Plants that buy our overhead bus duct want to feed a machine wherever it stands. We need a fusible plug-in unit: a three-pole fused switch in a closed box that hangs under the duct.

1. Volume: 2,000 a year.
2. Rating: 575 V, 60 Hz, 30 A continuous. It switches a 7.5 hp motor and withstands a 10 kA fault with its fuses.
3. Fuses: class H, 127 mm long, 20.6 mm ferrules. Load wires are 12 or 10 AWG through 3/4 conduit.
4. Duct: 200 mm over two side rails, 30 mm deep, front edges rounded to 4 mm, back edges square. Outlet 139 x 31 mm. Three bars 6.35 mm thick at 44.5 mm pitch, 30 mm behind the face. The earth bar, as thick and 36 mm behind the face, has its own opening, 80 mm left and 26 mm further from the notch. The right rail has a 16 mm notch, 180 mm from the outlet's centre.
5. One fitter lifts it: 10 kg at most. Pushed home, it holds itself before any tool is used.
6. Size, handle in any position: 460 mm along the duct, 360 mm across, 240 mm out from its face.
7. Earth connects first.
8. While on, the cover resists a 100 N pull at its edge, and the unit can't go on or come off the duct, even under a 200 N pull. With the cover open it can't be switched on.
9. A slow hand must not slow the contacts as they meet or part. Open gap 30 mm; 25 mm of air between poles.
10. With a welded contact the handle can't reach OFF. OFF takes a padlock with a 6 to 7 mm shackle.
11. Handle: 80 N at most by hand, workable from the floor with a hook stick (10 mm hook), and it survives a 200 N pull.
12. Indoors. Shut and on the duct, it keeps out a 12 mm finger.

We are a switchgear and sheet-metal shop. Dies and moulds must earn their place at this volume, and assembly is by hand.

# The design

**What the duct and the floor ask for**

Three load cases matter. The first is 30 A through every joint, all day. The second is a 200 N pull on the handle from a hook stick. The third is someone trying to defeat an interlock. The handle case is severe because anything that stops the handle near its axis sees a multiplied force. With the knob 117 mm out and a drive pin at 22 mm, 200 N becomes 200 × 117 / 22 = 1,060 N on the pin.

**Three poles in line, wider than the bars**

I put each pole in one line along the duct: wire terminal, load clip, line clip, blade pivot, jaw, stab. The clips stand 114 mm apart for the 127 mm fuse and the jaw is 70 mm from the pivot. The box comes out 404 mm long.

The obvious pitch is the bars' own 44.5 mm, with straight conductors. It fails at the fuses: a clip is about 23.5 mm across its lips, which leaves 21 mm of air where 25 is asked. I set the poles at 76 mm and bend the outer conductors inward to the bars. That also leaves room between the poles for the forks that work the blades. The tightest air gap is now 25.7 mm, between the middle conductor and its right-hand neighbour.

The arc chutes reach 121 mm above the box's back. Rather than deepen all four walls, I keep them at 110 mm and draw a 26 mm dome into the cover.

**A switch the hand can't slow**

Knife blades suit the job: they show their position and wipe their contacts clean. Each is 14 x 3 mm copper and opens 45 degrees, which leaves 34 mm from its edge to the jaw.

A handle fixed straight to the blades would be simplest, but then a slow hand draws a slow arc. So handle, cam and crank turn separately on one brass trunnion. The handle's pin pushes the cam through a slot with 40 degrees of lost motion. The cam compresses a spring for 77 degrees, passes dead centre and is thrown on to 110. At dead centre the closing blades still stand about 26 degrees open, 16 mm from the jaws, and the spring does the rest.

On opening, the cam runs free until 16 degrees past dead centre, then strikes the crank. If a blade has welded, the cam stops against the crank and the handle halts about 21 degrees short of OFF.

The spring is 2.5 mm wire, 16 mm outside, with 14.5 active coils, so about 10.8 N/mm. It gives about 80 N at rest and a little over 300 N at dead centre. The peak torque is about 5.1 N m, so 5.1 / 0.117 = 44 N at the knob before friction. I expect about 55 N.

A straight steel shaft through the blade pivots would put earthed metal among live copper. Instead an 8 mm rod is bent into a crank that passes above the blades. It drives them through two steel forks on a tie bar of GPO-3 laminate.

**Interlocks from one cam**

The cam already knows whether the switch is on, so it does the locking. Its finger enters a hook on the cover from 22 degrees on. Its rim swings a lever behind the duct's rail; only at OFF does that lever's foot line up with the notch. With the cover open, a sprung slide rises in front of the handle's pin, and a welded stop takes the force. A spring latch holds the cover when the switch is off.

**Hanging it**

Screws alone would leave the fitter holding the box while he looks for a key. Two spring hooks of 0.6 mm hardened C45 snap behind the rails first. Four cone-point M6 screws in two steel hangers then wedge behind the same edges and draw the box home, until their heads land on the hangers. A nylon patch keeps each screw in its thread while it is backed off for hanging. The earth leaves reach 14 mm deeper than the phase leaves and their bar lies 6 mm deeper, so earth leads by 8 mm.

**How the pieces are made**

Box, hangers, levers and brackets are laser cut and folded. They need no dies of their own, only round holes kept clear of bends. The cover is drawn, so its dome has sloping sides and generous radii.

Fuse clips, jaws and stab leaves come to 17 a unit, 34,000 a year, which makes progressive dies worth costing. They are phosphor bronze, 1 mm thick, tinned. Stabs and jaws grip from both sides; fault current runs the same way in both leaves and pulls them together.

Tie bar and shield are routed from GPO-3 sheet. Base, chutes and stab insulator are compression moulded BMC with draft and no undercuts. The base is cored from below, one bay to a pole, so live screw heads sit well off the steel. The handle is die-cast A380, hollow with 3 mm walls. One boss carries both trunnion and drive pin, and both bores are reamed.

I buy the screws, nuts, retaining clips, brass inserts, plain rivets and the hardened 10 mm drive pin.

**Putting it together**

Standoffs, hinge leaves, hangers, spring bracket and slide stop go on the box, which is then painted. Hooks, latch, slide and duct lock follow on rivets. The blades are pinned to the tie bar on the bench, so that it spaces the hinge posts. The complete base then drops in over its under-plate and four screws hold it. The stab insulator slides in from behind, and the shield goes down over the stab roots on two screws. Next come stop screw, crank, cam, pivot plate with trunnion, and bush. The spring goes in caged on its rod by a pin. Crank stop, handle, earth stab, hanger screws and cover finish the unit.

**Check against the brief**

- Volume, 2,000: the processes above suit it, but cost is not worked out. That the dies and moulds earn their place is therefore not shown; each must be costed against folding or machining before release.
- 30 A: the thinnest live copper is at a screw hole, (16 − 5.5) × 1.5 = 15.8 mm², or 1.9 A/mm². Temperature rise is to be tested.
- 7.5 hp switching and 10 kA: to be tested.
- Fuses, wires, conduit and duct: met, with 129.5 mm between end stops for the 127 mm fuse, 11.6 mm between clamp lips for a 10.2 mm loop of 10 AWG, a 28.2 mm conduit hole, hangers 202 mm apart inside and horns 138 x 30 mm.
- Mass: met, 8.4 kg. Holding on the hooks alone: to be tested. Past 235 × 80 / 33.8 = 556 N of thrust from its screw, a hanger's leg starts to bend. That is only about 0.2 × 6 × 0.556 = 0.67 N m at the key, which any fitter exceeds, so each screw has a head that lands on the leg just as the point has drawn the box home. The leg springs about 0.2 mm before it bends for good: a duct oversize by more than that still bends it, but only by the surplus, and an undersize one leaves play. What the duct's tolerances do here is to be tested.
- Size: met, about 413 mm along, 318 across, and 213 out with the knob at the middle of its swing.
- Earth first: met by 8 mm if the unit goes on square. The far phase stab is 124.5 mm across from the earth, so a tilt of 3.7 degrees uses that up. Hangers and horns don't surely prevent it: the hangers' 2 mm of play over 30 mm of rail allows about 3.8 degrees. So the earth leaves must be longer.
- Cover at 100 N: the catch reaches about 200 MPa at its rivet hole, within S355, so it is met; the 1.2 mm cover sheet around its rivets is to be tested.
- Duct lock: switched on, the foot lands on the duct with the stabs still 17 mm short of the bars, so fitting it square is blocked. But the stabs sit 160 mm beyond the foot, and tilting their end in by 17 / 160, about 6 degrees, brings them to the bars. Nothing drawn bars that, so it is missed: a stop near the stabs, driven by the switch, must be added. Against removal, a straight pull of 200 N plus the unit's 82 N of weight brings the foot to about 300 MPa, which hardened C45 carries. But the lock holds one rail at one point: with hooks and screws undone, a pull at a far corner tilts the box and loads the foot harder. Whether the stabs then stay on the bars, and whether the rivet holds in the 1.5 mm wall, is to be tested. At the left wall the pull turns the box about the foot with 200 × 0.22 = 44 N m against the stabs' grip alone, so removal is not barred and this need is missed. The left rail needs a lock too, driven by the switch and swung in from the side, as it has no notch. Its drive has still to be worked out: the cam sits on the right, and on the left only the crank's end turns, and that only with the blades.
- No switching on with the cover open: barred only until someone holds the slide down on purpose, which a finger can do, so it is missed: the slide's top needs a guard that only the cover reaches past. The slide bears on its stop at about 33 MPa on average.
- Contact speed: met on closing. On opening the spring parts the contacts, but a hand that freezes exactly at the trip can catch the cam with only about 9 mm open. The arc tests must include that case. Opening is therefore not met: the crank needs a return spring that carries the blades on to full opening, but too weak to draw them from the jaws before the trip or to keep the main spring from closing them fast. Whether one spring does all this with worn jaws and stiff pivots is to be tested.
- Open gap 34 mm: met. Air between poles 25.7 mm: met as drawn, but the spare 0.7 mm must cover 0.2 mm of play at each conductor's seat and the folds, whose tolerances are still to be set.
- Welded contact: met in the geometry; how far tie bar and crank give under a 200 N pull, with an outer pole welded, is to be tested.
- Padlock: met, with 10 mm holes.
- Hand force: 55 N expected, to be tested.
- 200 N pull: the drive pin reaches about 190 MPa if the cam is stuck, 17.5 mm from the handle, and bears on the pivot plate at 35 MPa, both sound. The cast boss and the brass trunnion are to be tested.
- Hook stick: a straight pull on the loop switches on. For OFF the hook takes the knob's neck, and the last few degrees before the trip need a pull along the duct as well as down. To be tested.
- Finger: met. The widest opening is the 10.8 mm slot behind the handle.

One weakness stays. The stab roots in the window are bare and live even with the switch off, about 99 mm below the rim, and fuses are changed there with the cover open. So a 3 mm shield of GPO-3 covers them, screwed to the base 40 mm below the chutes' vents, with gaps of 2.5 mm at most to walls and chutes. Only beside the base can a finger still get under it, 80 mm down, and bare metal is another 60 mm in. The jaws are live too, under their chutes. Service staff must treat that end as live until the unit is off the duct. That is no cure: the shield needs skirts beside the base, and the buyer must say whether fuses are changed with the duct live. The model below still lacks the left lock, the stop near the stabs, the slide's guard, the skirts, the longer earth leaves and the return spring, and all hold up its release.

design.py (build123d, millimetres) builds the pieces and their assembly, and ends with product, the parts list, where each made piece names the folder of its shop programs. Its other words: bodies: what moves as one, the first standing still; joins: how the copies of a body hold; joints: a tree, each at 0 in the pose drawn; after: joints that move first; holds_by: the pair that keeps a setting, or hand, or load; stops: copies that meet at the end of a range; loops: pins that close a linkage; followers: pushed along until they touch; springs: their two ends; order: each copy with the way it comes from, and how far; show: about six seconds of the product at work; stands: false if it is held, hung or bolted down; mounted: what a wall, door or bench holds; along: threaded on before the wire is fixed; pushed: stays until it is moved on; yearly: how many are made in a year; spec: the ratings, loads, sizes and flows of such a product; turn: leaves its place by turning; aside: pushed off its place meanwhile; tools: tool points with their payload. Part 1 of 2:

FILE: design.py
from math import asin, atan2, cos, degrees, hypot, radians, sin, tan

from build123d import *


# Box: heights count from its back, y from its load end
WIDTH, LENGTH, DEPTH, SHEET = 245, 404, 110, 1.5
WALL_OUT, WALL_IN = WIDTH / 2, WIDTH / 2 - SHEET
PLATE = 3  # steel of the mechanism
M5_HOLE, RIVET3_HOLE, RIVET4_HOLE, STANDOFF_D, LOCK_WASHER = 5.5, 3.2, 4.2, 7.1, 1.2
WINDOW, WINDOW_Y = (156, 64), 363
CONDUIT_D, CONDUIT_AT = 28.2, (30, 38)  # conduit of trade size 3/4
EARTH_X, EARTH_Z = -110, 43
JIG_D = 3  # pins through these holes place what is spot welded
LOCK_R, LOCK_D, LOCK_WIDTH, LOCK_T = 74, 10, 24, 4  # for a padlock's shackle of 6 to 7

# The maker's duct: its face lies on hangers and stab insulator, between two side rails with square back edges
DUCT_W, DUCT_FACE, RAIL = 200, 4, 30  # width over the rails, distance from the box, depth of the rails
RAIL_EDGE = -DUCT_FACE - RAIL
REACH, HANGER_X, HANGER_YS, HANGER_JIG_XS = 66, DUCT_W / 2 + 1, (90, 290), (-60, 60)
HANGER_SCREW_Z, HOOK_Y, HOOK_T, HOOK_RIVETS = RAIL_EDGE - 1.75, 218, 0.6, [(82, -7), (82, 7)]
HANGER_SCREW_LENGTH = 6  # up to its head, which lands on the hanger as the cone meets the rail's edge
STAB_PITCH, STAB_Y, STAB_RIVET_ZS, STAB_ROOT = 44.5, 362, (4, -8), -16.5  # bus bars 6.35 thick at 1 3/4 in, 30 behind the face
EARTH_STAB = (-80, 388, -14)  # earth bar 6.35 thick, 36 behind the face: it is met 8 before the bus bars
HORN_X, COMB_SCREWS = 66, [(-88, 358), (88, 358)]  # outlet 139 x 31

# Cover
COVER_T, COVER_LIFT, RIM = 1.2, 0.5, 14
COVER_GAP = (1.5, 2.5)  # to the side walls, to the end walls
DOME, DOME_Y, DOME_DEPTH = (202, 280), 250, 26
DOME_RUN = (18, 48)  # of the sloping sides, of the arched ends
BOX_LEAF_T, COVER_LEAF_T = 1.5, 1  # the thinner leaf swings clear of the wall
LEAF_WIDTH, KNUCKLE_R, HINGE_YS = 24, 1.6, (49, LENGTH - 49)
HINGE_X, HINGE_Z = -WALL_OUT - BOX_LEAF_T - KNUCKLE_R, 93.3
CATCH_X, CATCH_T, CATCH_RIVET_YS = 113.5, 2, (194, 206)
PLATE_HOLES = [(x, y) for x in (-60, 60) for y in (41, 81)] + [(-26, 20), (26, 20), (0, 7)]
COVER_HOLES = [(RIVET3_HOLE, (CATCH_X, y)) for y in CATCH_RIVET_YS] + [(2.5, place) for place in PLATE_HOLES]

# Latch and interlocks on the right wall
WALL_WASHER = 3
LATCH_X, LATCH_Y, LATCH_Z, LATCH_PIN, LATCH_TRAVEL = WALL_IN - WALL_WASHER - PLATE, 305, 90, 18, 15
LATCH_SLOT = (LATCH_X - 1.2, LATCH_X + PLATE + 2.7, LATCH_Y + 1, LATCH_Y + 25, 0.6)  # edges and corner radius; it swings in from the hinge's side
LATCH_SPRING, LATCH_SPRING_Y, LATCH_SPRING_Z = (0.8, 6, 50), 288, 39.5  # wire, outside, length over its hooks
SLIDE_X, SLIDE_Y, SLIDE_PIN_ZS, SLIDE_TRAVEL = WALL_IN - 0.1 - PLATE, 261, (36, 88), 10
NOSE_YS, NOSE_Z, SLIDE_STOP_T, SLIDE_STOP_JIG = (205.4, 215.4), 45, 2.5, [(172, 28), (186, 28)]
DUCT_LOCK_AT, DUCT_LOCK_TRAVEL, TOOTH_R, TOOTH_D, TAIL = (196, 12), 17, 27.5, 8, 12  # the right rail has a notch from y = 174 to 190
WALL_PINS = [(LATCH_Y, LATCH_Z), (LATCH_Y, LATCH_Z - LATCH_PIN), *[(SLIDE_Y, z) for z in SLIDE_PIN_ZS], DUCT_LOCK_AT]
PIN_D, RIVET_HEAD, RIVET_TAIL, WALL_SHOULDER, BLADE_SHOULDER = 6, (11, 2), 4, WALL_WASHER + PLATE + 0.5, 3.8

# Base and poles
POLE, POLES = 76, (-1, 0, 1)
LINER, BASE, BASE_Y, BASE_H = (204, 287, 1.5), (182, 272), 205, 25
DECK, SEAT, DECK_WASHER = 7, 1, 1
BASE_TOP = SHEET + LINER[2] + BASE_H
FIXINGS, FIXING_SINK = [(x, y) for y in (147, 283) for x in (-POLE / 2, POLE / 2)], 10
COPPER, STRAP, BRONZE = 1.5, 16, 1  # 24 mm2 for 30 A, 16 beside a screw
STRAP_TOP = BASE_TOP - SEAT + COPPER
TERMINAL_Y, LOAD_CLIP_Y, LINE_CLIP_Y, JAW_Y, SADDLE_H = 80, 101, 215, 304, 2.9
FERRULE_D, FUSE_H, CLIP_LENGTH, CLIP_PINCH = 20.6, 21, 13, 0.8  # fuses to UL 248 class H, 30 A, 600 V
CLIP_TONGUE, INSERT, INSERT_SEAT = (7, 13), (7.1, 9.5), (7, 12)  # width and reach; diameter and length
POST_T, POST_SIDE, POST_SCREW = 2.5, -12, 18
PIVOT_Y, PIVOT_Z, BLADE, BLADE_OPEN = 234, 54, (78, 14, 3), 45
BEVEL_FROM, BEVEL_EDGE, BEVEL_ANGLE = 56, 1, 16  # the knife edge is thinner than the free gap of its jaw
TIE_AT, TIE = 19, (174, 26, 6)
TIE_PIN_AT = (TIE_AT + TIE[2] + 1.5, -3)
FORK_T, FORK_ANGLE, FORK_SIDE, FORK_RIVETS = 2, 69, 11, (-6, 6)
FORK_WIDTH, FORK_BEND = 23, 1.5 * FORK_T  # over both prongs; inside radius
CHUTE_Y, CHUTE, CHUTE_RIVETS = 283, (55, 93, 15), ((32, 86.5), (47, 27))
CHUTE_SCREWS, CHUTE_NUT_H = (7, 46), 6
SPLITTER, SPLITTER_AT, SPLITTER_HS = (26, 19.6, 1.5), 35, (42, 51, 60, 69)
SHIELD, SHIELD_PAD, SHIELD_SCREWS = (119, 322, 400, 3), 1.5, [(-POLE / 2, 312), (POLE / 2, 312)]  # half its width, its ends, thickness
SHIELD_Z = BASE_TOP + SHIELD_PAD

# Drive: the handle winds the cam over dead centre; the cam then runs ahead of the hand and strikes the crank
AXIS_Y, AXIS_Z = 215, 64
ROD, THROW, CRANK_LEG, CRANK_END = 8, 33, 102.5, 120
BUSH_D, BUSH_LENGTH, BUSH_BORE = 14, 12, 8.2
BUSH_FLANGE, BUSH_GROOVE, BUSH_GRIP = (19, 2), (12, 1.35), SHEET + 0.3  # diameter and width; room for the painted wall
CAM_X, CAM_R, EAR_R, EAR, EAR_RELIEF, FINGER_R, FINGER = 114.5, 33, 16, 14, 3, 38.5, 4.4
CAM_TRAVEL, DEAD_CENTRE, CAM_LEAD = 110, 77, 40  # its stroke, its dead centre, and how far it can outrun the handle
STUD_D, STUD_R, STUD_ANGLE, STUD_FIT = 10, 22, 285, 0.02  # the handle's drive pin
PIN_R, ROD_X, BRACKET_AT, ROD_SHOULDER = 26, 106, 88, 9
SPRING_WIRE, SPRING_D = 2.5, 16
PIN_COLLAR_D, PIN_TAIL_D, PIN_SINK_D, PIN_GROOVE, PIN_LENGTH = 10, 5, 7.6, (5, 0.8), 13
PIN_COLLAR = CAM_X - ROD_X - PLATE / 2 - 0.1
PIN_CLIP = PIN_COLLAR + PLATE + 0.2
STOP_R, STOP_HEAD, STOP_TOP, PLATE_SCREWS = 27, 10, 28, [(-71, 12), (-52, 12)]  # about the axis

# Handle
HANDLE_X, HANDLE_OFF, HANDLE_TRAVEL = 133.5, 130, 90
HUB_R, ARM, ARM_RS, HANDLE_H = 41, 117, (30, 18), 27
HANDLE_WALL, HANDLE_DRAFT = 3, 2
HANDLE_BOSS, BOSS_CORE_D = 16, 6
HUB_BORE, TRUNNION_FLANGE, TRUNNION_THREAD, HANDLE_GROOVE = 10, 24, (14, 1.5), (8, 1.1)
CAM_JOURNAL, HUB_JOURNAL = BUSH_D - 0.15, HUB_BORE - 0.1
TRUNNION_X, CAM_CLIP_X, HANDLE_CLIP_X = WALL_OUT - BUSH_LENGTH, CAM_X - 0.1 - BUSH_GROOVE[1], HANDLE_X + HANDLE_H + 0.8
KNOB_R, KNOB_NECK, KNOB_FILLETS = 28, 10.5, (5, 3)
KNOB_ZS = (17, 25, 29)  # back, rim, crown
KNOB_TAP = (8, 6.8, 18, 22)  # M8: thread, core and their depths
LOOP_D, LOOP_R, LOOP_AT, LOOP_LEGS, LOOP_PAD = 6, 7, 58, (0, 11), 6
LOOP_PATH = [(0, -14, LOOP_LEGS[0]), (0, 52, LOOP_LEGS[0]), (0, 13, 25), (0, 4, LOOP_LEGS[1]), (0, -12, LOOP_LEGS[1])]


def polar(r, angle):
    return r * cos(radians(angle)), r * sin(radians(angle))


def crank_angle(blade_angle):
    """Where the crank stands when it lies in the forks' slots."""
    slot = radians(FORK_ANGLE + blade_angle)
    return degrees(slot + asin(((AXIS_Y - PIVOT_Y) * sin(slot) - (AXIS_Z - PIVOT_Z) * cos(slot)) / THROW))


CRANK_OFF = crank_angle(BLADE_OPEN)
CRANK_TRAVEL = CRANK_OFF - crank_angle(0)
EAR_ASIDE = degrees(atan2(EAR / 2, EAR_R) + asin(ROD / 2 / hypot(EAR_R, EAR / 2)))
OPENING_EAR, CLOSING_EAR = CRANK_OFF - EAR_ASIDE - 0.5, CRANK_OFF + EAR_ASIDE + CAM_TRAVEL - CRANK_TRAVEL
STOP_AT = polar(STOP_R, CLOSING_EAR - CAM_TRAVEL + degrees(asin((EAR / 2 + EAR_RELIEF - STOP_HEAD / 2) / STOP_R)))
PLATE_STUD = polar(STUD_R, STUD_ANGLE + CAM_LEAD)
HOOK_HOLES = [(side * x, HOOK_Y + y) for side in (-1, 1) for x, y in HOOK_RIVETS]
CLIP_PLACES = [Pos(pole * POLE, y) * Rot(Z=turn) for y, turn in ((LOAD_CLIP_Y, 180), (LINE_CLIP_Y, 0)) for pole in POLES]
INSERT_PLACES = [(pole * POLE, y) for y in (TERMINAL_Y, LOAD_CLIP_Y, LINE_CLIP_Y) for pole in POLES]
HANDLE_STUD = polar(STUD_R, STUD_ANGLE - HANDLE_OFF)
PIN_AT = polar(PIN_R, 180 + DEAD_CENTRE)
ROD_TILT = atan2(-PIN_AT[1], BRACKET_AT + PIN_AT[0])
MAIN_SPRING = (SPRING_WIRE, SPRING_D, (BRACKET_AT - PLATE / 2 + PIN_AT[0]) / cos(ROD_TILT) - ROD_SHOULDER - SPRING_D / 2 * tan(ROD_TILT))
LOCK_ANGLE = 270 - HANDLE_OFF
ARM_TAPER = degrees(asin((ARM_RS[0] - ARM_RS[1]) / ARM))
LOOP_SEAT = Rot(Z=-ARM_TAPER) * Pos(LOOP_AT, ARM_RS[0]) * Rot(X=HANDLE_DRAFT) * Pos(Z=6)
UP = (Align.CENTER, Align.CENTER, Align.MIN)
DOWN = (Align.CENTER, Align.CENTER, Align.MAX)


def bent(plane, points, t, radii, width):
    """A strip on the left of the line through the points, with these inside radii."""
    here, *corners = map(Vector, points)
    radii = radii if isinstance(radii, list) else [radii] * len(corners)
    with BuildPart() as strip:
        with BuildSketch(plane):
            with BuildLine():
                for corner, beyond, r in zip(corners, corners[1:], radii):
                    into, out = (corner - here).normalized(), (beyond - corner).normalized()
                    setback = (r + t * (into.cross(out).Z > 0)) * tan(radians(into.get_angle(out) / 2))
                    Line(here, corner - into * setback)
                    here = TangentArc(corner - into * setback, corner + out * setback, tangent=into) @ 1
                Line(here, corners[-1])
                offset(amount=t, side=Side.LEFT)
            make_face()
        extrude(amount=width / 2, both=True)
    return strip.part


def both_legs(leg):
    return [(-x, z) for x, z in reversed(leg)] + leg


def patch(x0, x1, y0, y1, r=0, mode=Mode.ADD):
    """A rectangle from edge to edge in the open sketch."""
    with Locations(((x0 + x1) / 2, (y0 + y1) / 2)):
        size = abs(x1 - x0), abs(y1 - y0)
        return RectangleRounded(*size, r, mode=mode) if r else Rectangle(*size, mode=mode)


def curved_slot(centre, r, start, sweep_angle, width):
    with BuildSketch() as slot:
        with BuildLine() as path:
            CenterArc(centre, r, start, sweep_angle)
        SlotArc(path.edge(), width)
    return slot.sketch


def stud_slot(centre, start, travel, play):
    """Clear of the drive pin at its sides; its ends stop the pin after this travel."""
    short = degrees((play / 2 - 0.03) / STUD_R)
    return curved_slot(centre, STUD_R, start + short, travel - 2 * short, STUD_D + play)


def sector(r, start, end):
    with BuildSketch() as wedge:
        with BuildLine():
            rim = CenterArc((0, 0), r, start, end - start)
            Polyline(rim @ 1, (0, 0), rim @ 0)
        make_face()
    return wedge.sketch


def holes(d, *places):
    """Through holes in the open part."""
    with Locations(*places):
        Hole(d / 2)


def drive_openings(bore, stud_hole):  # alike in wall and pivot plate; the slot's ends stop the handle
    with BuildSketch() as openings:
        Circle(bore / 2)
        add(stud_slot((0, 0), STUD_ANGLE - HANDLE_TRAVEL, HANDLE_TRAVEL, 0.8))
        with Locations(*PLATE_SCREWS):
            Circle(5.3 / 2)
        with Locations(PLATE_STUD):
            Circle(stud_hole / 2)
        with Locations(STOP_AT):
            Circle(6.2 / 2)
    return openings.sketch


def make_box():
    corner, gap = 2 * SHEET + 1, 0.2
    with BuildPart() as box:
        for plane, across, along in ((Plane.XZ, WIDTH, LENGTH), (Plane.YZ, LENGTH, WIDTH)):
            plane = Plane(Pos(Y=LENGTH / 2) * plane.location)
            add(bent(plane, both_legs([(across / 2, 0), (across / 2, DEPTH)]), SHEET, SHEET, along - 2 * corner))
            with BuildSketch(plane):  # the walls meet corner to corner and are welded
                for side in (-1, 1):
                    patch(side * across / 2, side * (across / 2 - SHEET), corner, DEPTH)
            extrude(amount=along / 2 - SHEET - gap, both=True)
        with BuildSketch(), Locations((0, WINDOW_Y)):
            RectangleRounded(*WINDOW, 3)
        extrude(amount=SHEET, mode=Mode.SUBTRACT)
        holes(STANDOFF_D, *FIXINGS)
        holes(3.4, *COMB_SCREWS)
        holes(RIVET3_HOLE, *HOOK_HOLES)
        holes(JIG_D, *[(x, y) for x in HANGER_JIG_XS for y in HANGER_YS])
        holes(BUSH_D + 0.2, Pos(0, AXIS_Y, AXIS_Z) * Rot(Y=90))
        with BuildSketch(Plane.YZ.offset(LATCH_X - 1)):
            with Locations(CONDUIT_AT):
                Circle(CONDUIT_D / 2)
            with Locations(*WALL_PINS):
                Circle(RIVET_TAIL / 2 + 0.05)
            with Locations(*SLIDE_STOP_JIG):
                Circle(JIG_D / 2)
            add(Pos(AXIS_Y, AXIS_Z) * drive_openings(TRUNNION_FLANGE + 0.2, 5))
            patch(DUCT_LOCK_AT[0] - 10, DUCT_LOCK_AT[0] + TAIL / 2 + 0.05, -1, 3 * SHEET)  # its ends stop the duct lock
        extrude(amount=WALL_OUT, mode=Mode.SUBTRACT)
        with Locations(Pos(EARTH_X, LENGTH, EARTH_Z) * Rot(X=90)):
            Hole(3.3, SHEET)
    return box.part


def cover_form(skin):
    """The room inside the cover, or with skin = COVER_T the cover filled in; z = 0 is the inside of its flat."""
    (dome_w, dome_l), (side_run, end_run) = DOME, DOME_RUN
    side, end = (size / 2 + skin * tan(atan2(DOME_DEPTH, run) / 2) for size, run in zip(DOME, DOME_RUN))
    with BuildPart() as form:
        with BuildSketch(Plane.YZ.shift_origin((0, DOME_Y, 0))) as arch:
            Polygon(*both_legs([(end + end_run / 4, skin - DOME_DEPTH / 4), (end - end_run, skin + DOME_DEPTH)]), align=None)
            fillet(arch.vertices().group_by(Axis.Y)[-1], 110 + skin)
        extrude(amount=dome_w, both=True)
        with BuildSketch(Plane.XZ.offset(-DOME_Y)):
            Polygon(*both_legs([(side, skin), (side - side_run * 2, skin + DOME_DEPTH * 2)]), align=None)
        extrude(amount=dome_l, both=True, mode=Mode.INTERSECT)
        fillet(form.edges().filter_by(lambda e: abs(e.center().X) > 1 and e.center().Z > 2), 6 + skin)
        with BuildSketch(Plane.XY.offset(skin)), Locations((0, LENGTH / 2)):
            RectangleRounded(WIDTH + 2 * (COVER_GAP[0] + skin), LENGTH + 2 * (COVER_GAP[1] + skin), 5 + skin)
        extrude(amount=-RIM - skin)
        flat = form.faces().filter_by(Plane.XY).sort_by(Axis.Z)[1]
        fillet(flat.outer_wire().edges(), 3 + skin)
        flat = form.faces().filter_by(Plane.XY).sort_by(Axis.Z)[1]
        fillet(flat.inner_wires()[0].edges(), 5 - skin)
    return form.part


def make_cover():
    with BuildPart() as cover:
        add(cover_form(COVER_T))
        add(cover_form(0), mode=Mode.SUBTRACT)
        with BuildSketch():
            patch(*LATCH_SLOT)
            for d, place in COVER_HOLES:
                with Locations(place):
                    Circle(d / 2)
        extrude(amount=COVER_T, mode=Mode.SUBTRACT)
    return cover.part


def hinge_leaf(t, toe):
    back = -KNUCKLE_R - t
    with BuildPart() as leaf:
        with BuildSketch():
            Circle(-back)
            Circle(KNUCKLE_R, mode=Mode.SUBTRACT)
            patch(0, -back, back, 0, mode=Mode.SUBTRACT)
            patch(0, 5 if toe else 14, back, -KNUCKLE_R)
        extrude(amount=LEAF_WIDTH / 2, both=True)
        if toe:
            add(bent(Plane.XY, [(5, back), (10.5, back), (14.2, back + 2.1)], t, t, LEAF_WIDTH))
    return leaf.part


def make_box_leaf():
    return hinge_leaf(BOX_LEAF_T, True)  # its toe stops the open cover


def make_cover_leaf():
    return hinge_leaf(COVER_LEAF_T, False)


def make_catch():
    """Hangs from the cover over the cam, whose finger enters its hook when the switch is on."""
    with BuildPart() as catch:
        add(bent(Plane.YZ, [(CATCH_T, -15.3), (CATCH_T, 0), (-27, 0)], CATCH_T, 1.5 * CATCH_T, 11))
        with BuildSketch(Plane.XZ):
            patch(0, 9, -11.3, -5.2, 1)
        extrude(amount=CATCH_T, both=True, mode=Mode.SUBTRACT)
        holes(RIVET3_HOLE, *[(0, y - AXIS_Y) for y in CATCH_RIVET_YS])
    return catch.part


def make_latch():
    nose, tail = DEPTH + COVER_LIFT + COVER_T + 0.8 - LATCH_Z, LATCH_SPRING_Y - LATCH_Y
    with BuildPart() as latch:
        with BuildSketch() as outline:
            Polygon((-8, -26), (15, -26), (15, 36), (8, 36), (-3, nose + 3), (-3, nose), (3, nose), (3, 12), (-8, 4.5),
                    (tail - 5, 4.5), (tail - 5, -4.5), (-8, -4.5), align=None)
            fillet(outline.vertices(), 1)
            add(curved_slot((0, 0), LATCH_PIN, 270.2, LATCH_TRAVEL - 0.4, PIN_D + 0.2), mode=Mode.SUBTRACT)
        extrude(amount=PLATE)
        holes(PIN_D + 0.2, (0, 0))
        holes(3, (tail, 0))
    return latch.part


def make_interlock_slide():  # its nose stands before the drive pin, between wall and cam, until the cover pushes it down
    top, (back, nose, lug) = DEPTH + COVER_LIFT + SLIDE_TRAVEL, (y - SLIDE_Y for y in (*NOSE_YS, LATCH_SPRING_Y))
    knee, lean, eye = 13, 12, LATCH_SPRING_Z - 0.5  # the spring's lug leans off the wall
    with BuildPart() as slide:
        with BuildSketch() as outline:
            patch(-8, 8, 19, top)
            patch(back, 0, 19, 33)
            Polygon((back, 19), (nose, 19), (nose, NOSE_Z), (nose - 2, NOSE_Z), (back, NOSE_Z - 6.5), align=None)  # the ramp never bars switching off
            fillet(outline.vertices(), 1)
            with Locations(*[(0, z + SLIDE_TRAVEL / 2) for z in SLIDE_PIN_ZS]):
                SlotOverall(SLIDE_TRAVEL + PIN_D, PIN_D + 0.3, rotation=90, mode=Mode.SUBTRACT)
        extrude(amount=PLATE)
        add(bent(Plane.XZ.offset(-eye), [(5, 0), (knee, 0), Vector(knee, 0) + polar(19, -lean)], PLATE, PLATE, 9))
        holes(3, Pos(knee, eye) * Rot(Y=lean) * Pos(X=lug - knee))
    return slide.part


def make_slide_stop():  # takes a hand's force off the slide's rivets
    with BuildPart() as stop:
        with BuildSketch():
            patch(166, NOSE_YS[0] - 0.3, 20, 36, 1)
        extrude(amount=-SLIDE_STOP_T)
        holes(JIG_D, *SLIDE_STOP_JIG)
    return stop.part


def make_duct_lock():
    """Off, its foot passes the notch in the duct's rail; on, it lies behind the rail, or butts on it before the stabs can touch."""
    foot = RAIL_EDGE - 1.5 - DUCT_LOCK_AT[1]
    with BuildPart() as lever:
        with BuildSketch():
            Circle(7.5)
            with Locations(Rot(Z=DUCT_LOCK_TRAVEL)):
                Polygon((-5.5, 0), (5.5, 0), (2, TOOTH_R), (-2, TOOTH_R), align=None)
                with Locations((0, TOOTH_R)):
                    Circle(TOOTH_D / 2)
        extrude(amount=PLATE)
        add(bent(Plane.YZ, [(foot, DUCT_W / 2 - 5 - LATCH_X), (foot, 0), (0, 0)], PLATE, 1.5 * PLATE, TAIL))
        holes(PIN_D + 0.2, (0, 0))
    return lever.part


def make_cam(drilled=True):
    root, notch = 94 + CAM_TRAVEL, (DUCT_LOCK_AT[0] - AXIS_Y, DUCT_LOCK_AT[1] - AXIS_Z)
    with BuildPart() as cam:
        with BuildSketch() as outline:
            add([sector(30.5, CLOSING_EAR, root), sector(FINGER_R + FINGER / 2, root, 240), sector(CAM_R, 240, 355)])  # for the stop screw, the finger and the duct lock
            add(curved_slot((0, 0), FINGER_R, 115, root - 115, FINGER))  # in the cover's catch from 22 degrees on, long before the blades move
            SlotCenterPoint(notch, (notch[0], notch[1] + TOOTH_R), TOOTH_D + 0.4, mode=Mode.SUBTRACT)
            with Locations(Rot(Z=CLOSING_EAR)):
                patch(0, CAM_R, 0, EAR / 2 + EAR_RELIEF, mode=Mode.SUBTRACT)
            fillet(outline.vertices().filter_by(lambda v: v.Y < 0 and hypot(v.X, v.Y) > CAM_R - 0.1), 1)
            Circle(11)
            add(stud_slot((0, 0), STUD_ANGLE, CAM_LEAD, 0.6), mode=Mode.SUBTRACT)
        extrude(amount=PLATE)
        for angle in (OPENING_EAR, CLOSING_EAR):
            add(bent(Plane(Rot(Z=angle) * Plane.XZ.location), [(8, 0), (EAR_R, 0), (EAR_R, CRANK_LEG - 2.5 - CAM_X)], PLATE, 1.5 * PLATE, EAR))
        if drilled:
            holes(BUSH_D, (0, 0))
            with Locations((*PIN_AT, PLATE)):
                CounterSinkHole(PIN_TAIL_D / 2 + 0.05, PIN_SINK_D / 2, counter_sink_angle=90)
    return cam.part


def turned(*steps):
    """Cylinders in a row along z: diameter, from, to."""
    with BuildPart() as round_part:
        for d, z0, z1 in steps:
            with Locations((0, 0, z0)):
                Cylinder(d / 2, z1 - z0, align=UP)
    return round_part.part


def drill(d, depth):
    """The room of a blind hole along z, with the drill's point."""
    return turned((d, 0, depth)) + Pos(Z=depth) * Solid.make_cone(d / 2, 0, 0.3 * d)


def make_cam_pin(is_set=True):  # riveted flush, to pass over the slide
    groove_end, sink = PIN_CLIP + PIN_GROOVE[1], (PIN_SINK_D - PIN_TAIL_D) / 2
    with BuildPart() as pin:
        add(turned((PIN_TAIL_D, -PLATE - 0.8 * (not is_set), 0), (PIN_COLLAR_D, 0, PIN_COLLAR), (PIN_D, PIN_COLLAR, PIN_CLIP),
                   (PIN_GROOVE[0], PIN_CLIP, groove_end), (PIN_D, groove_end, PIN_LENGTH)))
        if is_set:
            with Locations((0, 0, -PLATE)):
                Cone(PIN_SINK_D / 2, PIN_TAIL_D / 2, sink, align=UP)
    return pin.part


def make_shoulder_rivet(is_set=True, shoulder=WALL_SHOULDER, grip=SHEET):
    tail = [(RIVET_TAIL, -grip, 0), (1.5 * RIVET_TAIL, -grip - 1.5, -grip)] if is_set else [(RIVET_TAIL, -grip - 1.5 * 1.5 ** 2, 0)]
    return turned(*tail, (PIN_D, 0, shoulder), (RIVET_HEAD[0], shoulder, shoulder + RIVET_HEAD[1]))


def make_blade_rivet(is_set=True):
    return make_shoulder_rivet(is_set, BLADE_SHOULDER, POST_T)


def make_trunnion():
    """Fixed in the pivot plate: crank, cam and handle each turn on it, and none drags the next. z is the product's x."""
    cam_seat, handle_end, plate = CAM_CLIP_X + BUSH_GROOVE[1], HANDLE_CLIP_X + HANDLE_GROOVE[1], CAM_X + PLATE
    with BuildPart() as trunnion:
        add(turned((CAM_JOURNAL, TRUNNION_X, CAM_CLIP_X), (BUSH_GROOVE[0], CAM_CLIP_X, cam_seat), (CAM_JOURNAL, cam_seat, plate), (TRUNNION_FLANGE, plate, WALL_OUT),
                   (TRUNNION_THREAD[0], WALL_OUT, HANDLE_X), (HUB_JOURNAL, HANDLE_X, HANDLE_CLIP_X), (HANDLE_GROOVE[0], HANDLE_CLIP_X, handle_end),
                   (HUB_JOURNAL, handle_end, handle_end + 2)))
        add(Pos(Z=TRUNNION_X) * drill(BUSH_BORE, CRANK_END + 0.3 - TRUNNION_X), mode=Mode.SUBTRACT)
    return trunnion.part


def make_guide_rod():
    with BuildPart() as rod:
        with BuildSketch() as outline:
            patch(-ROD_SHOULDER, ROD_SHOULDER, -8, 8, 1)
            Polygon((0, -5), (56, -5), (97, -3.8), (97, 3.8), (56, 5), (0, 5), align=None)  # narrower where it leans in the bracket
            fillet(outline.vertices().group_by(Axis.X)[-1], 2)
        extrude(amount=PLATE / 2, both=True)
        holes(PIN_D + 0.2, (0, 0))
        holes(3, (80, 0))  # a pin cages the spring here until the rod is fitted
    return rod.part


def make_spring_bracket():  # its long foot spreads the spring's moment over the wall
    with BuildPart() as bracket:
        add(bent(Plane.XZ, [(0, -23), (0, 0), (-42, 0)], PLATE, PLATE, 24))
        with BuildSketch(Plane.YZ), Locations((0, ROD_X - WALL_IN)):
            Rectangle(10.7, PLATE + 0.8)
        extrude(amount=-PLATE, mode=Mode.SUBTRACT)
    return bracket.part


def make_crank_stop():
    with BuildPart() as stop:
        add(bent(Plane.XZ.offset(61.5), [(0, 4), (0, STOP_TOP), (-19, STOP_TOP)], PLATE, PLATE, 35))
        with BuildSketch(Plane.XY.offset(STOP_TOP)):
            patch(-19, -8, -50, -10)
            patch(-25, -8, -23, -ROD / 2 - 0.15, 1)
        extrude(amount=-PLATE)
        holes(5.3, *[Pos(0, *place) * Rot(Y=90) for place in PLATE_SCREWS])
    return stop.part


def make_pivot_plate():  # carries the trunnion; a padlock ties the handle's tail to its lug when the switch is off
    with BuildPart() as plate:
        with BuildSketch() as outline:
            patch(-80, 30, -36, 31.5)
            patch(-LOCK_WIDTH / 2, LOCK_WIDTH / 2, -LOCK_R - LOCK_D, 0)
            fillet(outline.vertices(), 6)
            add(drive_openings(TRUNNION_THREAD[0] + 0.2, 5.3), mode=Mode.SUBTRACT)
        extrude(amount=PLATE)
        holes(LOCK_D, (0, -LOCK_R))
    return plate.part


def make_hanger(tapped=True):  # straddles the duct; the cone points of its screws wedge behind the rails and draw the unit home
    with BuildPart() as hanger:
        add(bent(Plane.XZ, both_legs([(HANGER_X, -DUCT_FACE), (HANGER_X, 15 - REACH), (HANGER_X + 5, -REACH)]), DUCT_FACE, DUCT_FACE, 30))
        if tapped:
            holes(6, Pos(Z=HANGER_SCREW_Z) * Rot(Y=90))  # M6
        holes(JIG_D, *[(x, 0) for x in HANGER_JIG_XS])
    return hanger.part


def make_duct_hook():  # snaps behind a rail and carries the unit until the screws are tight; a finger on its tip frees it
    ledge = RAIL_EDGE - 0.5
    with BuildPart() as hook:
        add(bent(Plane.XZ, [(75, -HOOK_T), (HANGER_X, -HOOK_T), (HANGER_X, ledge), (HANGER_X - 6.5, ledge), (HANGER_X + 3, 2 - REACH)], HOOK_T, 2 * HOOK_T, 25))
        holes(RIVET3_HOLE, *HOOK_RIVETS)
    return hook.part


def make_earth_stab():  # from the earth stud to a fourth pair of leaves
    x, y, z = Vector(EARTH_STAB) - (EARTH_X - COPPER / 2, LENGTH, -STAB_ROOT)
    with BuildPart() as stab:
        add(bent(Plane.YZ, [(0, EARTH_Z + 9), (0, 0), (y - STRAP / 2, 0)], COPPER, COPPER, STRAP))
        add(bent(Plane.XZ.offset(-y), [(x, z), (x, 0), (0, 0)], COPPER, COPPER, STRAP))
        holes(6.6, Pos(Z=EARTH_Z) * Rot(X=90))
        holes(RIVET4_HOLE, *[Pos(0, y, EARTH_STAB[2] + h) * Rot(Y=90) for h in STAB_RIVET_ZS])
    return stab.part


def wire_form(points, radius, d):
    with BuildPart() as rod:
        with BuildLine() as path:
            FilletPolyline(*points, radius=radius)
        with BuildSketch(Plane(points[0], z_dir=Vector(points[1]) - points[0])):
            Circle(d / 2)
        sweep(path=path.wire())
    return rod.part


CRANK_PATH = [(x, y, 0) for x, y in both_legs([(CRANK_LEG, THROW), (CRANK_LEG, 0), (CRANK_END, 0)])]


def make_crank():
    return wire_form(CRANK_PATH, ROD, ROD)


def make_loop():  # for a hook stick from the floor
    return wire_form(LOOP_PATH, LOOP_R, LOOP_D)


def make_bush():
    groove_end = BUSH_GRIP + BUSH_GROOVE[1]
    with BuildPart() as bush:
        add(turned((BUSH_FLANGE[0], -BUSH_FLANGE[1], 0), (BUSH_D, 0, BUSH_GRIP), (BUSH_GROOVE[0], BUSH_GRIP, groove_end), (BUSH_D, groove_end, BUSH_LENGTH)))
        Hole(BUSH_BORE / 2)
    return bush.part


def handle_form(inset):
    """The handle filled in, or with inset = HANDLE_WALL its hollow."""
    (root_x, root_y), (tip_x, tip_y) = (polar(r - inset, 90 - ARM_TAPER) for r in ARM_RS)
    with BuildPart() as form:
        with BuildSketch() as plan:
            Circle(HUB_R - inset)
            Polygon((root_x, -root_y), (ARM + tip_x, -tip_y), (ARM + tip_x, tip_y), (root_x, root_y), align=None)
            with Locations((ARM, 0)):
                Circle(ARM_RS[1] - inset)
            fillet(plan.vertices().filter_by_position(Axis.X, 0, HUB_R), 12 + inset)
            if inset:  # the wall is thicker under the loop
                with Locations(Rot(Z=-ARM_TAPER) * Pos(LOOP_AT, ARM_RS[0])):
                    Polygon(*both_legs([(9, -LOOP_PAD), (21, 0)]), align=None, mode=Mode.SUBTRACT)
                fillet(plan.vertices().sort_by_distance((LOOP_AT, ARM_RS[0]))[:4], 6)
        extrude(amount=HANDLE_H - inset)
        draft(form.faces().filter_by(Plane.XY, reverse=True), Plane.XY, HANDLE_DRAFT)
        fillet(form.edges().group_by(Axis.Z)[-1], 7 - inset)
    return form.part


def make_handle(drilled=True):
    between = Vector(HANDLE_STUD) / 2
    with BuildPart() as handle:
        add(handle_form(0))
        with BuildSketch(), Locations(Rot(Z=LOCK_ANGLE)):  # tail for the padlock
            patch(0, LOCK_R + LOCK_D, -LOCK_WIDTH / 2, LOCK_WIDTH / 2, 10)
        extrude(amount=LOCK_T, taper=HANDLE_DRAFT)
        fillet(handle.edges().filter_by_position(Axis.Z, LOCK_T - 0.1, LOCK_T + 0.1).sort_by_distance((0, 0))[0], 1.5)
        add(handle_form(HANDLE_WALL), mode=Mode.SUBTRACT)
        with BuildSketch():  # one boss for trunnion and drive pin, cored out between them
            SlotCenterPoint(between, HANDLE_STUD, HANDLE_BOSS)
        extrude(amount=HANDLE_H - 1, taper=-HANDLE_DRAFT)
        roof = handle.faces().filter_by(Plane.XY).sort_by(Axis.Z)[-2]
        fillet(roof.inner_wires()[0].edges(), 1.5)
        with BuildSketch(), Locations(between):
            Circle(BOSS_CORE_D / 2)
        extrude(amount=HANDLE_H - HANDLE_WALL, taper=HANDLE_DRAFT, mode=Mode.SUBTRACT)
        with BuildSketch():  # gate pad
            patch(-8, 8, -HUB_R, 2.5 - HUB_R)
        extrude(amount=2.5)
        holes(8.4, (ARM, 0))
        if drilled:
            holes(HUB_BORE, (0, 0))
            holes(STUD_D - STUD_FIT, HANDLE_STUD)
            holes(LOCK_D, polar(LOCK_R, LOCK_ANGLE))
            with Locations(*[LOOP_SEAT * Pos(Z=z) * Rot(X=90) for z in LOOP_LEGS]):
                Hole(LOOP_D / 2 + 0.1, 2 * LOOP_PAD)
        else:
            with Locations((0, 0), HANDLE_STUD):
                Cone(4.6, 3.7, HANDLE_H, align=UP, mode=Mode.SUBTRACT)
    return handle.part


def knob_outline():
    back, rim, crown = KNOB_ZS
    with BuildSketch() as half:
        with BuildLine():
            Polyline((0, crown), (0, 0), (KNOB_NECK, 0), (KNOB_NECK, back), (KNOB_R, back), (KNOB_R, rim))
            TangentArc((0, crown), (KNOB_R, rim), tangent=(1, 0))
        make_face()
        fillet(half.vertices().sort_by_distance((KNOB_NECK, back))[0], KNOB_FILLETS[0])
        fillet(half.vertices().group_by(Axis.X)[-1], KNOB_FILLETS[1])
    return half.sketch


def make_knob():
    thread, core, thread_depth, core_depth = KNOB_TAP
    with BuildPart() as knob:
        with BuildSketch(Plane.XZ):
            add(knob_outline())
        revolve(axis=Axis.Z)
        Hole(thread / 2, thread_depth)
        Hole(core / 2, core_depth)
    return knob.part


def make_under_plate():
    with BuildPart() as plate:
        with Locations((0, BASE_Y)):
            Box(*LINER, align=UP)
        holes(8, *FIXINGS, *HOOK_HOLES)
    return plate.part


def base_hollow():  # one bay under each pole keeps live screws off the box
    with BuildPart() as bays:
        with BuildSketch() as plan:
            with Locations((0, BASE_Y)):
                Rectangle(BASE[0] - 10, BASE[1] - 10)
                with GridLocations(POLE, 0, 2, 1):
                    Rectangle(6, BASE[1], mode=Mode.SUBTRACT)
            with Locations(*FIXINGS):
                Circle(11, mode=Mode.SUBTRACT)
            fillet(plan.vertices(), 3)
        extrude(amount=BASE_H - DECK, taper=1.5)
        with BuildSketch(Plane.XY.offset(BASE_H - DECK)):  # bosses for the inserts
            with Locations(*CLIP_PLACES):
                Circle(7.4)
            with Locations(*SHIELD_SCREWS):
                Circle(7.4)
            with Locations((0, TERMINAL_Y - 5)), GridLocations(POLE, 0, 3, 1):
                SlotCenterToCenter(10, 14.8, rotation=90)
        extrude(amount=-9.5, taper=2, mode=Mode.SUBTRACT)
    return bays.part


def make_base(drilled=True):
    with BuildPart() as base:
        with BuildSketch(), Locations((0, BASE_Y)):
            RectangleRounded(*BASE, 2)
        extrude(amount=BASE_H, taper=1)
        add(base_hollow(), mode=Mode.SUBTRACT)
        with BuildSketch(Plane.XY.offset(BASE_H)), GridLocations(POLE, 0, 3, 1):  # seats keep the straps from turning
            for start, end in ((TERMINAL_Y - 12, LOAD_CLIP_Y + 9), (JAW_Y - 8, STAB_Y)):
                patch(-STRAP / 2 - 0.2, STRAP / 2 + 0.2, start, end)
        extrude(amount=-SEAT, mode=Mode.SUBTRACT)
        with BuildSketch(Plane.XY.offset(BASE_H)), GridLocations(POLE, 0, 3, 1):
            patch(POST_SIDE - 0.5, STRAP / 2 + 0.5, LINE_CLIP_Y - 9, PIVOT_Y + POST_SCREW + 9)
        extrude(amount=COPPER - SEAT - POST_T, mode=Mode.SUBTRACT)
        with BuildSketch(Plane.XY.offset(BASE_H)), Locations(*CLIP_PLACES):  # ribs astride each clip's tongue
            for side in (-1, 1):
                patch(side * (CLIP_TONGUE[0] / 2 + 0.1), side * (CLIP_TONGUE[0] / 2 + 2.5), -CLIP_TONGUE[1], -9.5)
        extrude(amount=1.5, taper=2)
        with BuildSketch(Plane.XY.offset(BASE_H)), Locations(*SHIELD_SCREWS):  # pads hold the shield off the conductors
            Circle(8)
        extrude(amount=SHIELD_PAD, taper=2)
        if drilled:
            add([Pos(*place, top) * Rot(X=180) * drill(*INSERT_SEAT)
                 for places, top in ((INSERT_PLACES, BASE_H), (SHIELD_SCREWS, BASE_H + SHIELD_PAD)) for place in places], mode=Mode.SUBTRACT)
        with Locations(*FIXINGS):
            Cone(4, 3.8, 8, align=UP, mode=Mode.SUBTRACT)
            Cone(2.75, 3, BASE_H, align=UP, mode=Mode.SUBTRACT)
            with Locations((0, 0, BASE_H)):
                Cone(6.2, 6.5, FIXING_SINK, align=DOWN, mode=Mode.SUBTRACT)
        holes(M5_HOLE, *[(pole * POLE, y) for pole in POLES for y in (PIVOT_Y + POST_SCREW, JAW_Y)])
        holes(4.5, *[(pole * POLE, CHUTE_Y + y) for pole in POLES for y in CHUTE_SCREWS])
    return base.part


def make_fuse_clip():
    lean, wrap, seat = 6.5, 22.5, FERRULE_D / 2
    belly = Vector(-CLIP_PINCH, FUSE_H) + polar(seat / cos(radians(wrap / 2)), wrap / 2 - lean)
    heel = Vector(belly.X - (belly.Y - BRONZE) * tan(radians(lean)), BRONZE)
    neck = belly + polar(5.5, 90 + wrap - lean)
    leg = [(p.X, p.Y) for p in (heel, belly, neck, neck + polar(5.5, 60))]
    with BuildPart() as clip:
        add(bent(Plane.XZ, both_legs(leg)[::-1], BRONZE, [2, seat, 2, 2, seat, 2], CLIP_LENGTH))
        with BuildSketch():
            patch(-4.2, 4.2, 4.2, CLIP_LENGTH)
        extrude(amount=BRONZE, mode=Mode.SUBTRACT)
        with BuildSketch():  # keeps the clip from turning
            patch(-CLIP_TONGUE[0] / 2, CLIP_TONGUE[0] / 2, -CLIP_TONGUE[1], 0)
        extrude(amount=BRONZE)
        add(bent(Plane.YZ, [(0, 0), (8.75, 0), (8.75, 14)], BRONZE, 3, 6))  # end stop for a fuse 127 long
        Hole(M5_HOLE / 2)
    return clip.part


def make_terminal_strap():
    with BuildPart() as strap:
        with BuildSketch():
            patch(-STRAP / 2, STRAP / 2, -8, LOAD_CLIP_Y - TERMINAL_Y + 8, 1)
        extrude(amount=COPPER)
        holes(M5_HOLE, (0, 0), (0, LOAD_CLIP_Y - TERMINAL_Y))
    return strap.part


def make_wire_clamp():
    """Presses a 12 or 10 AWG wire, looped round its screw, onto the strap; its lips keep the loop in."""
    with BuildPart() as saddle:
        add(bent(Plane.XZ, both_legs([(5.8, SADDLE_H - COPPER), (7.8, 0)]), COPPER, COPPER, 15))
        Hole(M5_HOLE / 2)
    return saddle.part


def make_hinge_post():  # screwed down before and behind the pivot
    height, face = PIVOT_Z - STRAP_TOP + POST_T, BLADE[2] / 2 + POST_T
    with BuildPart() as post:
        with BuildSketch():
            patch(POST_SIDE, STRAP / 2, LINE_CLIP_Y - PIVOT_Y - 8, POST_SCREW + 8, 1.5)
            patch(-2, STRAP, -STRAP / 2 - POST_T, STRAP / 2 + POST_T, 1.2, mode=Mode.SUBTRACT)
        extrude(amount=POST_T)
        add(bent(Plane.XZ, [(POST_SIDE, 0), (face, 0), (face, height + 7)], POST_T, POST_T, STRAP))
        fillet(post.edges().filter_by(Axis.X).group_by(Axis.Z)[-1], 6)
        holes(M5_HOLE, (0, LINE_CLIP_Y - PIVOT_Y), (0, POST_SCREW))
        holes(RIVET_TAIL + 0.1, Pos(Z=height) * Rot(Y=90))
    return post.part


def make_blade(bevelled=True):
    length, width, t = BLADE
    with BuildPart() as blade:
        with BuildSketch() as outline:
            patch(0, length, -width / 2, width / 2, 3)
            Polygon((-9, -9), (12, -9), (TIE_AT, -11.5), (TIE_AT, 11.5), (12, 9), (-9, 9), align=None)  # the tie bar lies against this shoulder
            fillet(outline.vertices().group_by(Axis.X)[0], 8)
        extrude(amount=t / 2, both=True)
        holes(PIN_D + 0.15, (0, 0))
        holes(3, TIE_PIN_AT)
        if bevelled:
            with BuildSketch(Plane.YZ.offset(BEVEL_FROM)):
                with Locations((-width / 2, BEVEL_EDGE / 2)):
                    Polygon((0, 0), polar(width / 2, BEVEL_ANGLE), (0, t), align=None)
                mirror(about=Plane.XZ)
            extrude(amount=length, mode=Mode.SUBTRACT)
    return blade.part


def make_jaw():
    # drawn as the blade spreads it; free, each leaf stands 0.7 further in
    face = BLADE[2] / 2
    leg = [(8, BRONZE), (8, 9), (face, 22), (face, 27), (face + 1.3, 31)]
    with BuildPart() as jaw:
        add(bent(Plane.XZ, both_legs(leg)[::-1], BRONZE, 2, 12))
        with BuildSketch():
            Circle(M5_HOLE / 2)
        extrude(amount=BRONZE, mode=Mode.SUBTRACT)
    return jaw.part


def make_jaw_nut():  # too wide to turn between the jaw's leaves
    with BuildPart() as nut:
        with BuildSketch():
            RectangleRounded(12, 13, 1)
        extrude(amount=5)
        Hole(5 / 2)  # M5
    return nut.part


def make_tie_bar():
    with BuildPart() as bar:
        with BuildSketch():
            RectangleRounded(*TIE[:2], 1.5)
            with GridLocations(POLE, 0, 3, 1):
                RectangleRounded(BLADE[2] + 0.3, BLADE[1] + 1.6, 1.3, mode=Mode.SUBTRACT)
        extrude(amount=TIE[2])
        holes(RIVET4_HOLE, *[(side * POLE / 2, v) for side in (-1, 1) for v in FORK_RIVETS])
    return bar.part


def make_fork():
    """About the blades' pivot, x along the blades; the crank slides in its slot."""
    low, high, root = FORK_RIVETS[0] - 6, FORK_RIVETS[1] + 6, TIE_AT - FORK_T - FORK_BEND - 1
    with BuildPart() as fork:
        with BuildSketch(Plane.XY.offset(FORK_SIDE)):
            Polygon((root - 6, low), (root, low), (root, 20), (0, 26), (-8, 19), align=None)
            with Locations(Rot(Z=FORK_ANGLE)):
                patch(18.5, 52, -FORK_WIDTH / 2, FORK_WIDTH / 2, 3)
                with Locations((43, 0)):
                    SlotOverall(40, ROD + 1, mode=Mode.SUBTRACT)
        extrude(amount=-FORK_T)
        add(bent(Plane.XZ.offset(-(low + high) / 2), [(TIE_AT, -7), (TIE_AT, FORK_SIDE), (root - 1, FORK_SIDE)], FORK_T, FORK_BEND, high - low))
        fillet(fork.edges().filter_by(Axis.Z).sort_by_distance((root, high + 1, FORK_SIDE))[:2], 0.8)
        holes(RIVET4_HOLE, *[Pos(Y=v) * Rot(Y=90) for v in FORK_RIVETS])
    return fork.part


def chute_form():
    length, height, t = CHUTE
    with BuildPart() as form:
        with BuildSketch() as outline:
            patch(0, length, 0, height)
            fillet(outline.vertices().group_by(Axis.Y)[-1], 5)
        extrude(amount=t, taper=0.6)
        fillet(form.edges().group_by(Axis.Z)[-1].sort_by(Axis.Y)[1:], 4)
    return form.part


def make_chute_right():
    """Half an arc chute: x from its front, y up, z from the joint face."""
    length, height, t = CHUTE
    sill, jaw = PIVOT_Z - BLADE[1] / 2 - BASE_TOP - 1, JAW_Y - CHUTE_Y
    pockets = [(7, 10, 34, sill - 1, 80, 3), (7, 25, length - 5, 37, 80, 3),  # arc chamber: depth, then edges
               (10, jaw - 7, jaw + 7, -2, 37, 1),  # jaw
               (STRAP / 2 + 0.5, jaw, length + 1, -2, STRAP_TOP - BASE_TOP + 0.5, 0),  # conductor
               (2, length - 8, length + 1, 45, 75, 0),  # vent, away from the fuses
               *[(10, SPLITTER_AT - 13.3, SPLITTER_AT + 13.3, h - 0.25, h + SPLITTER[2] + 0.25, 0) for h in SPLITTER_HS],
               *[(4.2, x - 3.65, x + 3.65, CHUTE_NUT_H - 0.05, CHUTE_NUT_H + 3.5, 0) for x in CHUTE_SCREWS],  # nuts
               *[(2.2, x - 2.2, x + 2.2, -2, 14, 0) for x in CHUTE_SCREWS]]
    with BuildPart() as half:
        add(chute_form())
        for depth, *edges in pockets:
            with BuildSketch():
                patch(*edges)
            extrude(amount=depth, taper=1, mode=Mode.SUBTRACT)
        with BuildSketch():  # the blade swings clear of both ends of its slot
            patch(-1, 15, sill, height - 5.2)
        extrude(amount=4, taper=1, mode=Mode.SUBTRACT)
        with Locations(*CHUTE_RIVETS):
            Cone(1.85, 1.6, t, align=UP, mode=Mode.SUBTRACT)
    return half.part


def make_chute_left():
    return mirror(make_chute_right(), Plane.XY)


def make_splitter():
    length, width, t = SPLITTER
    with BuildPart() as plate:
        with BuildSketch() as outline:
            Rectangle(width, length)
            Polygon(*both_legs([(4.5, -length / 2), (3, -3), (1.5, 1)]), align=None, mode=Mode.SUBTRACT)
            fillet(outline.vertices(), 1)
        extrude(amount=t)
    return plate.part


def conductor(pole):
    """From under the jaw, over the end of the base and down through the window; live with the switch off, so insulated between chute and leaves."""
    stab, y, z = abs(pole) * (STAB_PITCH - POLE), STAB_Y - JAW_Y, SEAT - BASE_TOP
    inner, edge = (-STRAP / 2, STRAP / 2) if pole else (4, 18)
    with BuildPart() as bar:
        with BuildSketch():
            patch(-STRAP / 2, STRAP / 2, -6.5, y - STRAP / 2 - 2)
            patch(inner, edge, BASE_Y + BASE[1] / 2 - JAW_Y, y)
        extrude(amount=COPPER)
        add(bent(Plane.XZ.offset(-y), [(stab + COPPER / 2, z + STAB_ROOT), (stab + COPPER / 2, 0), (edge, 0)], COPPER, COPPER, STRAP))
        holes(M5_HOLE, (0, 0), (0, CHUTE_Y + CHUTE_SCREWS[1] - JAW_Y))
        holes(RIVET4_HOLE, *[Pos(0, y, z + h) * Rot(Y=90) for h in STAB_RIVET_ZS])
    return mirror(bar.part, Plane.YZ) if pole < 0 else bar.part


def make_left_conductor():
    return conductor(-1)


def make_middle_conductor():
    return conductor(0)


def make_right_conductor():
    return conductor(1)


def make_stab_leaf():  # a pair grips one bus bar
    with BuildPart() as leaf:
        add(bent(Plane.XZ, [(COPPER / 2, 11), (COPPER / 2, -17), (4.6, -25), (1.5, -43), (5.5, -51)], BRONZE, 2, STRAP))
        holes(RIVET4_HOLE, *[Pos(Z=h) * Rot(Y=90) for h in STAB_RIVET_ZS])
    return leaf.part


def make_stab_insulator():  # a comb that spaces the stabs and takes their thrust at the rivets' heads
    slot = COPPER / 2 + BRONZE + 0.2
    with BuildPart() as comb:
        with BuildSketch() as plan:
            patch(-97, 97, STAB_Y - 42, STAB_Y + 16.5)
            patch(6 - HORN_X, HORN_X - 6, STAB_Y + 5, LENGTH, mode=Mode.SUBTRACT)
            with GridLocations(STAB_PITCH, 0, 3, 1):
                patch(-slot, slot, STAB_Y - STRAP / 2 - 1.5, LENGTH, mode=Mode.SUBTRACT)
            fillet(plan.vertices(), 1.5)
        extrude(amount=-DUCT_FACE)
        draft(comb.faces().filter_by(Plane.XY, reverse=True), Plane.XY, -1)
        for x in (-HORN_X, HORN_X):  # two horns enter the outlet first and keep the stabs off its edges
            for z, size in ((-DUCT_FACE, (6, 30)), (-50, (4.4, 28.4)), (-60, (2.5, 16))):
                with BuildSketch(Pos(x, STAB_Y, z)):
                    Rectangle(*size)
            loft(ruled=True)
        with Locations(*[Pos(x, y, -DUCT_FACE) * Rot(X=180) for x, y in COMB_SCREWS]):
            CounterSinkHole(1.7, 3.36, counter_sink_angle=90)
    return comb.part


def make_shield():  # over the live stab roots; its tongues reach between the chutes, below their vents
    half, front, end, t = SHIELD
    with BuildPart() as shield:
        with BuildSketch() as outline:
            patch(-half, half, front, end)
            patch(-POLE, POLE, SHIELD_SCREWS[0][1] - 10, end - 20)
            for pole in POLES:
                patch(pole * POLE - CHUTE[2] - 2, pole * POLE + CHUTE[2] + 2, CHUTE_Y, CHUTE_Y + CHUTE[0] + 2, mode=Mode.SUBTRACT)
            fillet(outline.vertices(), 1.5)
        extrude(amount=t)
        holes(M5_HOLE, *SHIELD_SCREWS)
    return shield.part


def make_ring(bore, outside, height):
    with BuildPart() as ring:
        Cylinder(outside / 2, height, align=UP)
        Hole(bore / 2)
    return ring.part


def make_split_washer(bore, outside, t):
    return make_ring(bore, outside, t) - Pos(outside / 2, 0, t / 2) * Rot(X=30) * Box(outside, 0.3, 4 * t)


def make_main_spring():
    wire, outside, length = MAIN_SPRING
    return make_ring(outside - 2 * wire, outside, length)


def make_latch_spring():
    wire, outside, length = LATCH_SPRING
    inside = outside - 2 * wire
    with BuildPart() as spring:
        add(Pos(Z=inside) * make_ring(inside, outside, length - 2 * inside))
        with BuildSketch(Plane.XZ), Locations((0, outside / 2), (0, length - outside / 2)):  # hooks
            Circle(outside / 2)
            Circle(inside / 2, mode=Mode.SUBTRACT)
        extrude(amount=wire / 2, both=True)
    return spring.part


def make_nut(d, flats, height):
    with BuildPart() as nut:
        with BuildSketch():
            RegularPolygon(flats / 2, 6, major_radius=False)
        extrude(amount=height)
        Hole(d / 2)
    return nut.part


def make_cone_point_screw():
    """M6 x 6 with a low head, its point at z = 0."""
    with BuildPart() as screw:
        Cylinder(3, HANGER_SCREW_LENGTH, align=UP)
        chamfer(screw.edges().sort_by(Axis.Z)[0], 2.25)
        with Locations((0, 0, HANGER_SCREW_LENGTH)):
            Cylinder(5, 4, align=UP)
        with BuildSketch(Plane.XY.offset(HANGER_SCREW_LENGTH + 4)):
            RegularPolygon(2, 6, major_radius=False)
        extrude(amount=-2.5, mode=Mode.SUBTRACT)
    return screw.part


def make_lock_nut(d, flats, height, collar):
    return make_nut(d, flats, height) + make_ring(d, flats - 0.5, height + collar)


def make_bolt(d, length, flats, height):
    return make_nut(d, flats, height) + turned((d, -length, height))


def make_screw(d, length, head, height, socket=0):
    """A socket cap screw, or without a socket a pan head with a cross recess."""
    with BuildPart() as screw:
        add(turned((d, -length, 0), (head, 0, height)))
        fillet(screw.edges().sort_by(Axis.Z)[-1], 0.5 if socket else height / 2)
        with BuildSketch(Plane.XY.offset(height)):
            if socket:
                RegularPolygon(socket / 2, 6, major_radius=False)
            else:
                Rectangle(d, 1)
                Rectangle(1, d)
        extrude(amount=-height / 2, mode=Mode.SUBTRACT)
    return screw.part


def make_countersunk_screw():
    with BuildPart() as screw:
        Cylinder(1.5, 12, align=DOWN)
        Cone(1.5, 3.36, 1.86, align=DOWN)
    return screw.part


def make_rivet(d, grip):
    rim, height = 0.875 * d, 0.6 * d
    with BuildPart() as rivet:
        with BuildSketch(Plane.XZ):
            with BuildLine():
                Polyline((rim, 0), (d / 2, 0), (d / 2, -grip), (rim, -grip))
                TangentArc((0, height), (rim, 0), tangent=(1, 0))
                TangentArc((0, -grip - height), (rim, -grip), tangent=(1, 0))
                Line((0, height), (0, -grip - height))
            make_face()
        revolve(axis=Axis.Z)
    return rivet.part


def make_dowel_pin(d, length):
    with BuildPart() as pin:
        Cone(d / 2 - 2 * tan(radians(15)), d / 2, 2, align=UP)
        add(turned((d, 2, length)))
        fillet(pin.edges().sort_by(Axis.Z)[-1], 0.08 * d)
    return pin.part


def make_rolled_rivet(grip, head, bore_depth):
    """3 across, hollow at the end that is rolled over."""
    end = -grip - 0.6
    return turned((4.5, end, -grip), (3, -grip, 0), (head[0], 0, head[1])) - turned((2, end, end + bore_depth))


def make_e_clip(groove, outside, t):
    with BuildPart() as clip:
        add(make_ring(groove, outside, t))
        with Locations((outside / 2, 0)):
            Box(outside, 0.84 * groove, 3 * t, mode=Mode.SUBTRACT)
    return clip.part


def point(x, y, z):
    return [x, y, z + REACH]


def at(x, y, z):
    return Pos(*point(x, y, z))


def beside(x, y, z, angle=0):
    """Parallel to the side walls: the piece's z runs along +x."""
    return at(x, y, z) * Plane.YZ.location * Rot(Z=angle)

XS = [pole * POLE for pole in POLES]
OVER = Rot(X=180)
OPEN = at(HINGE_X, 0, HINGE_Z) * Rot(Y=180) * Pos(-HINGE_X, 0, DEPTH + COVER_LIFT - HINGE_Z)
LEAF_STEP = LEAF_WIDTH / 2 + 0.15
HANGER_SCREWS = [at(0, y, HANGER_SCREW_Z) * Rot(Y=90 * side) for side in (-1, 1) for y in HANGER_YS]
STABS = [*[at(pole * STAB_PITCH, STAB_Y, 0) for pole in POLES], at(*EARTH_STAB)]
ON_WALL = [beside(WALL_IN, y, z) * OVER for y, z in WALL_PINS]
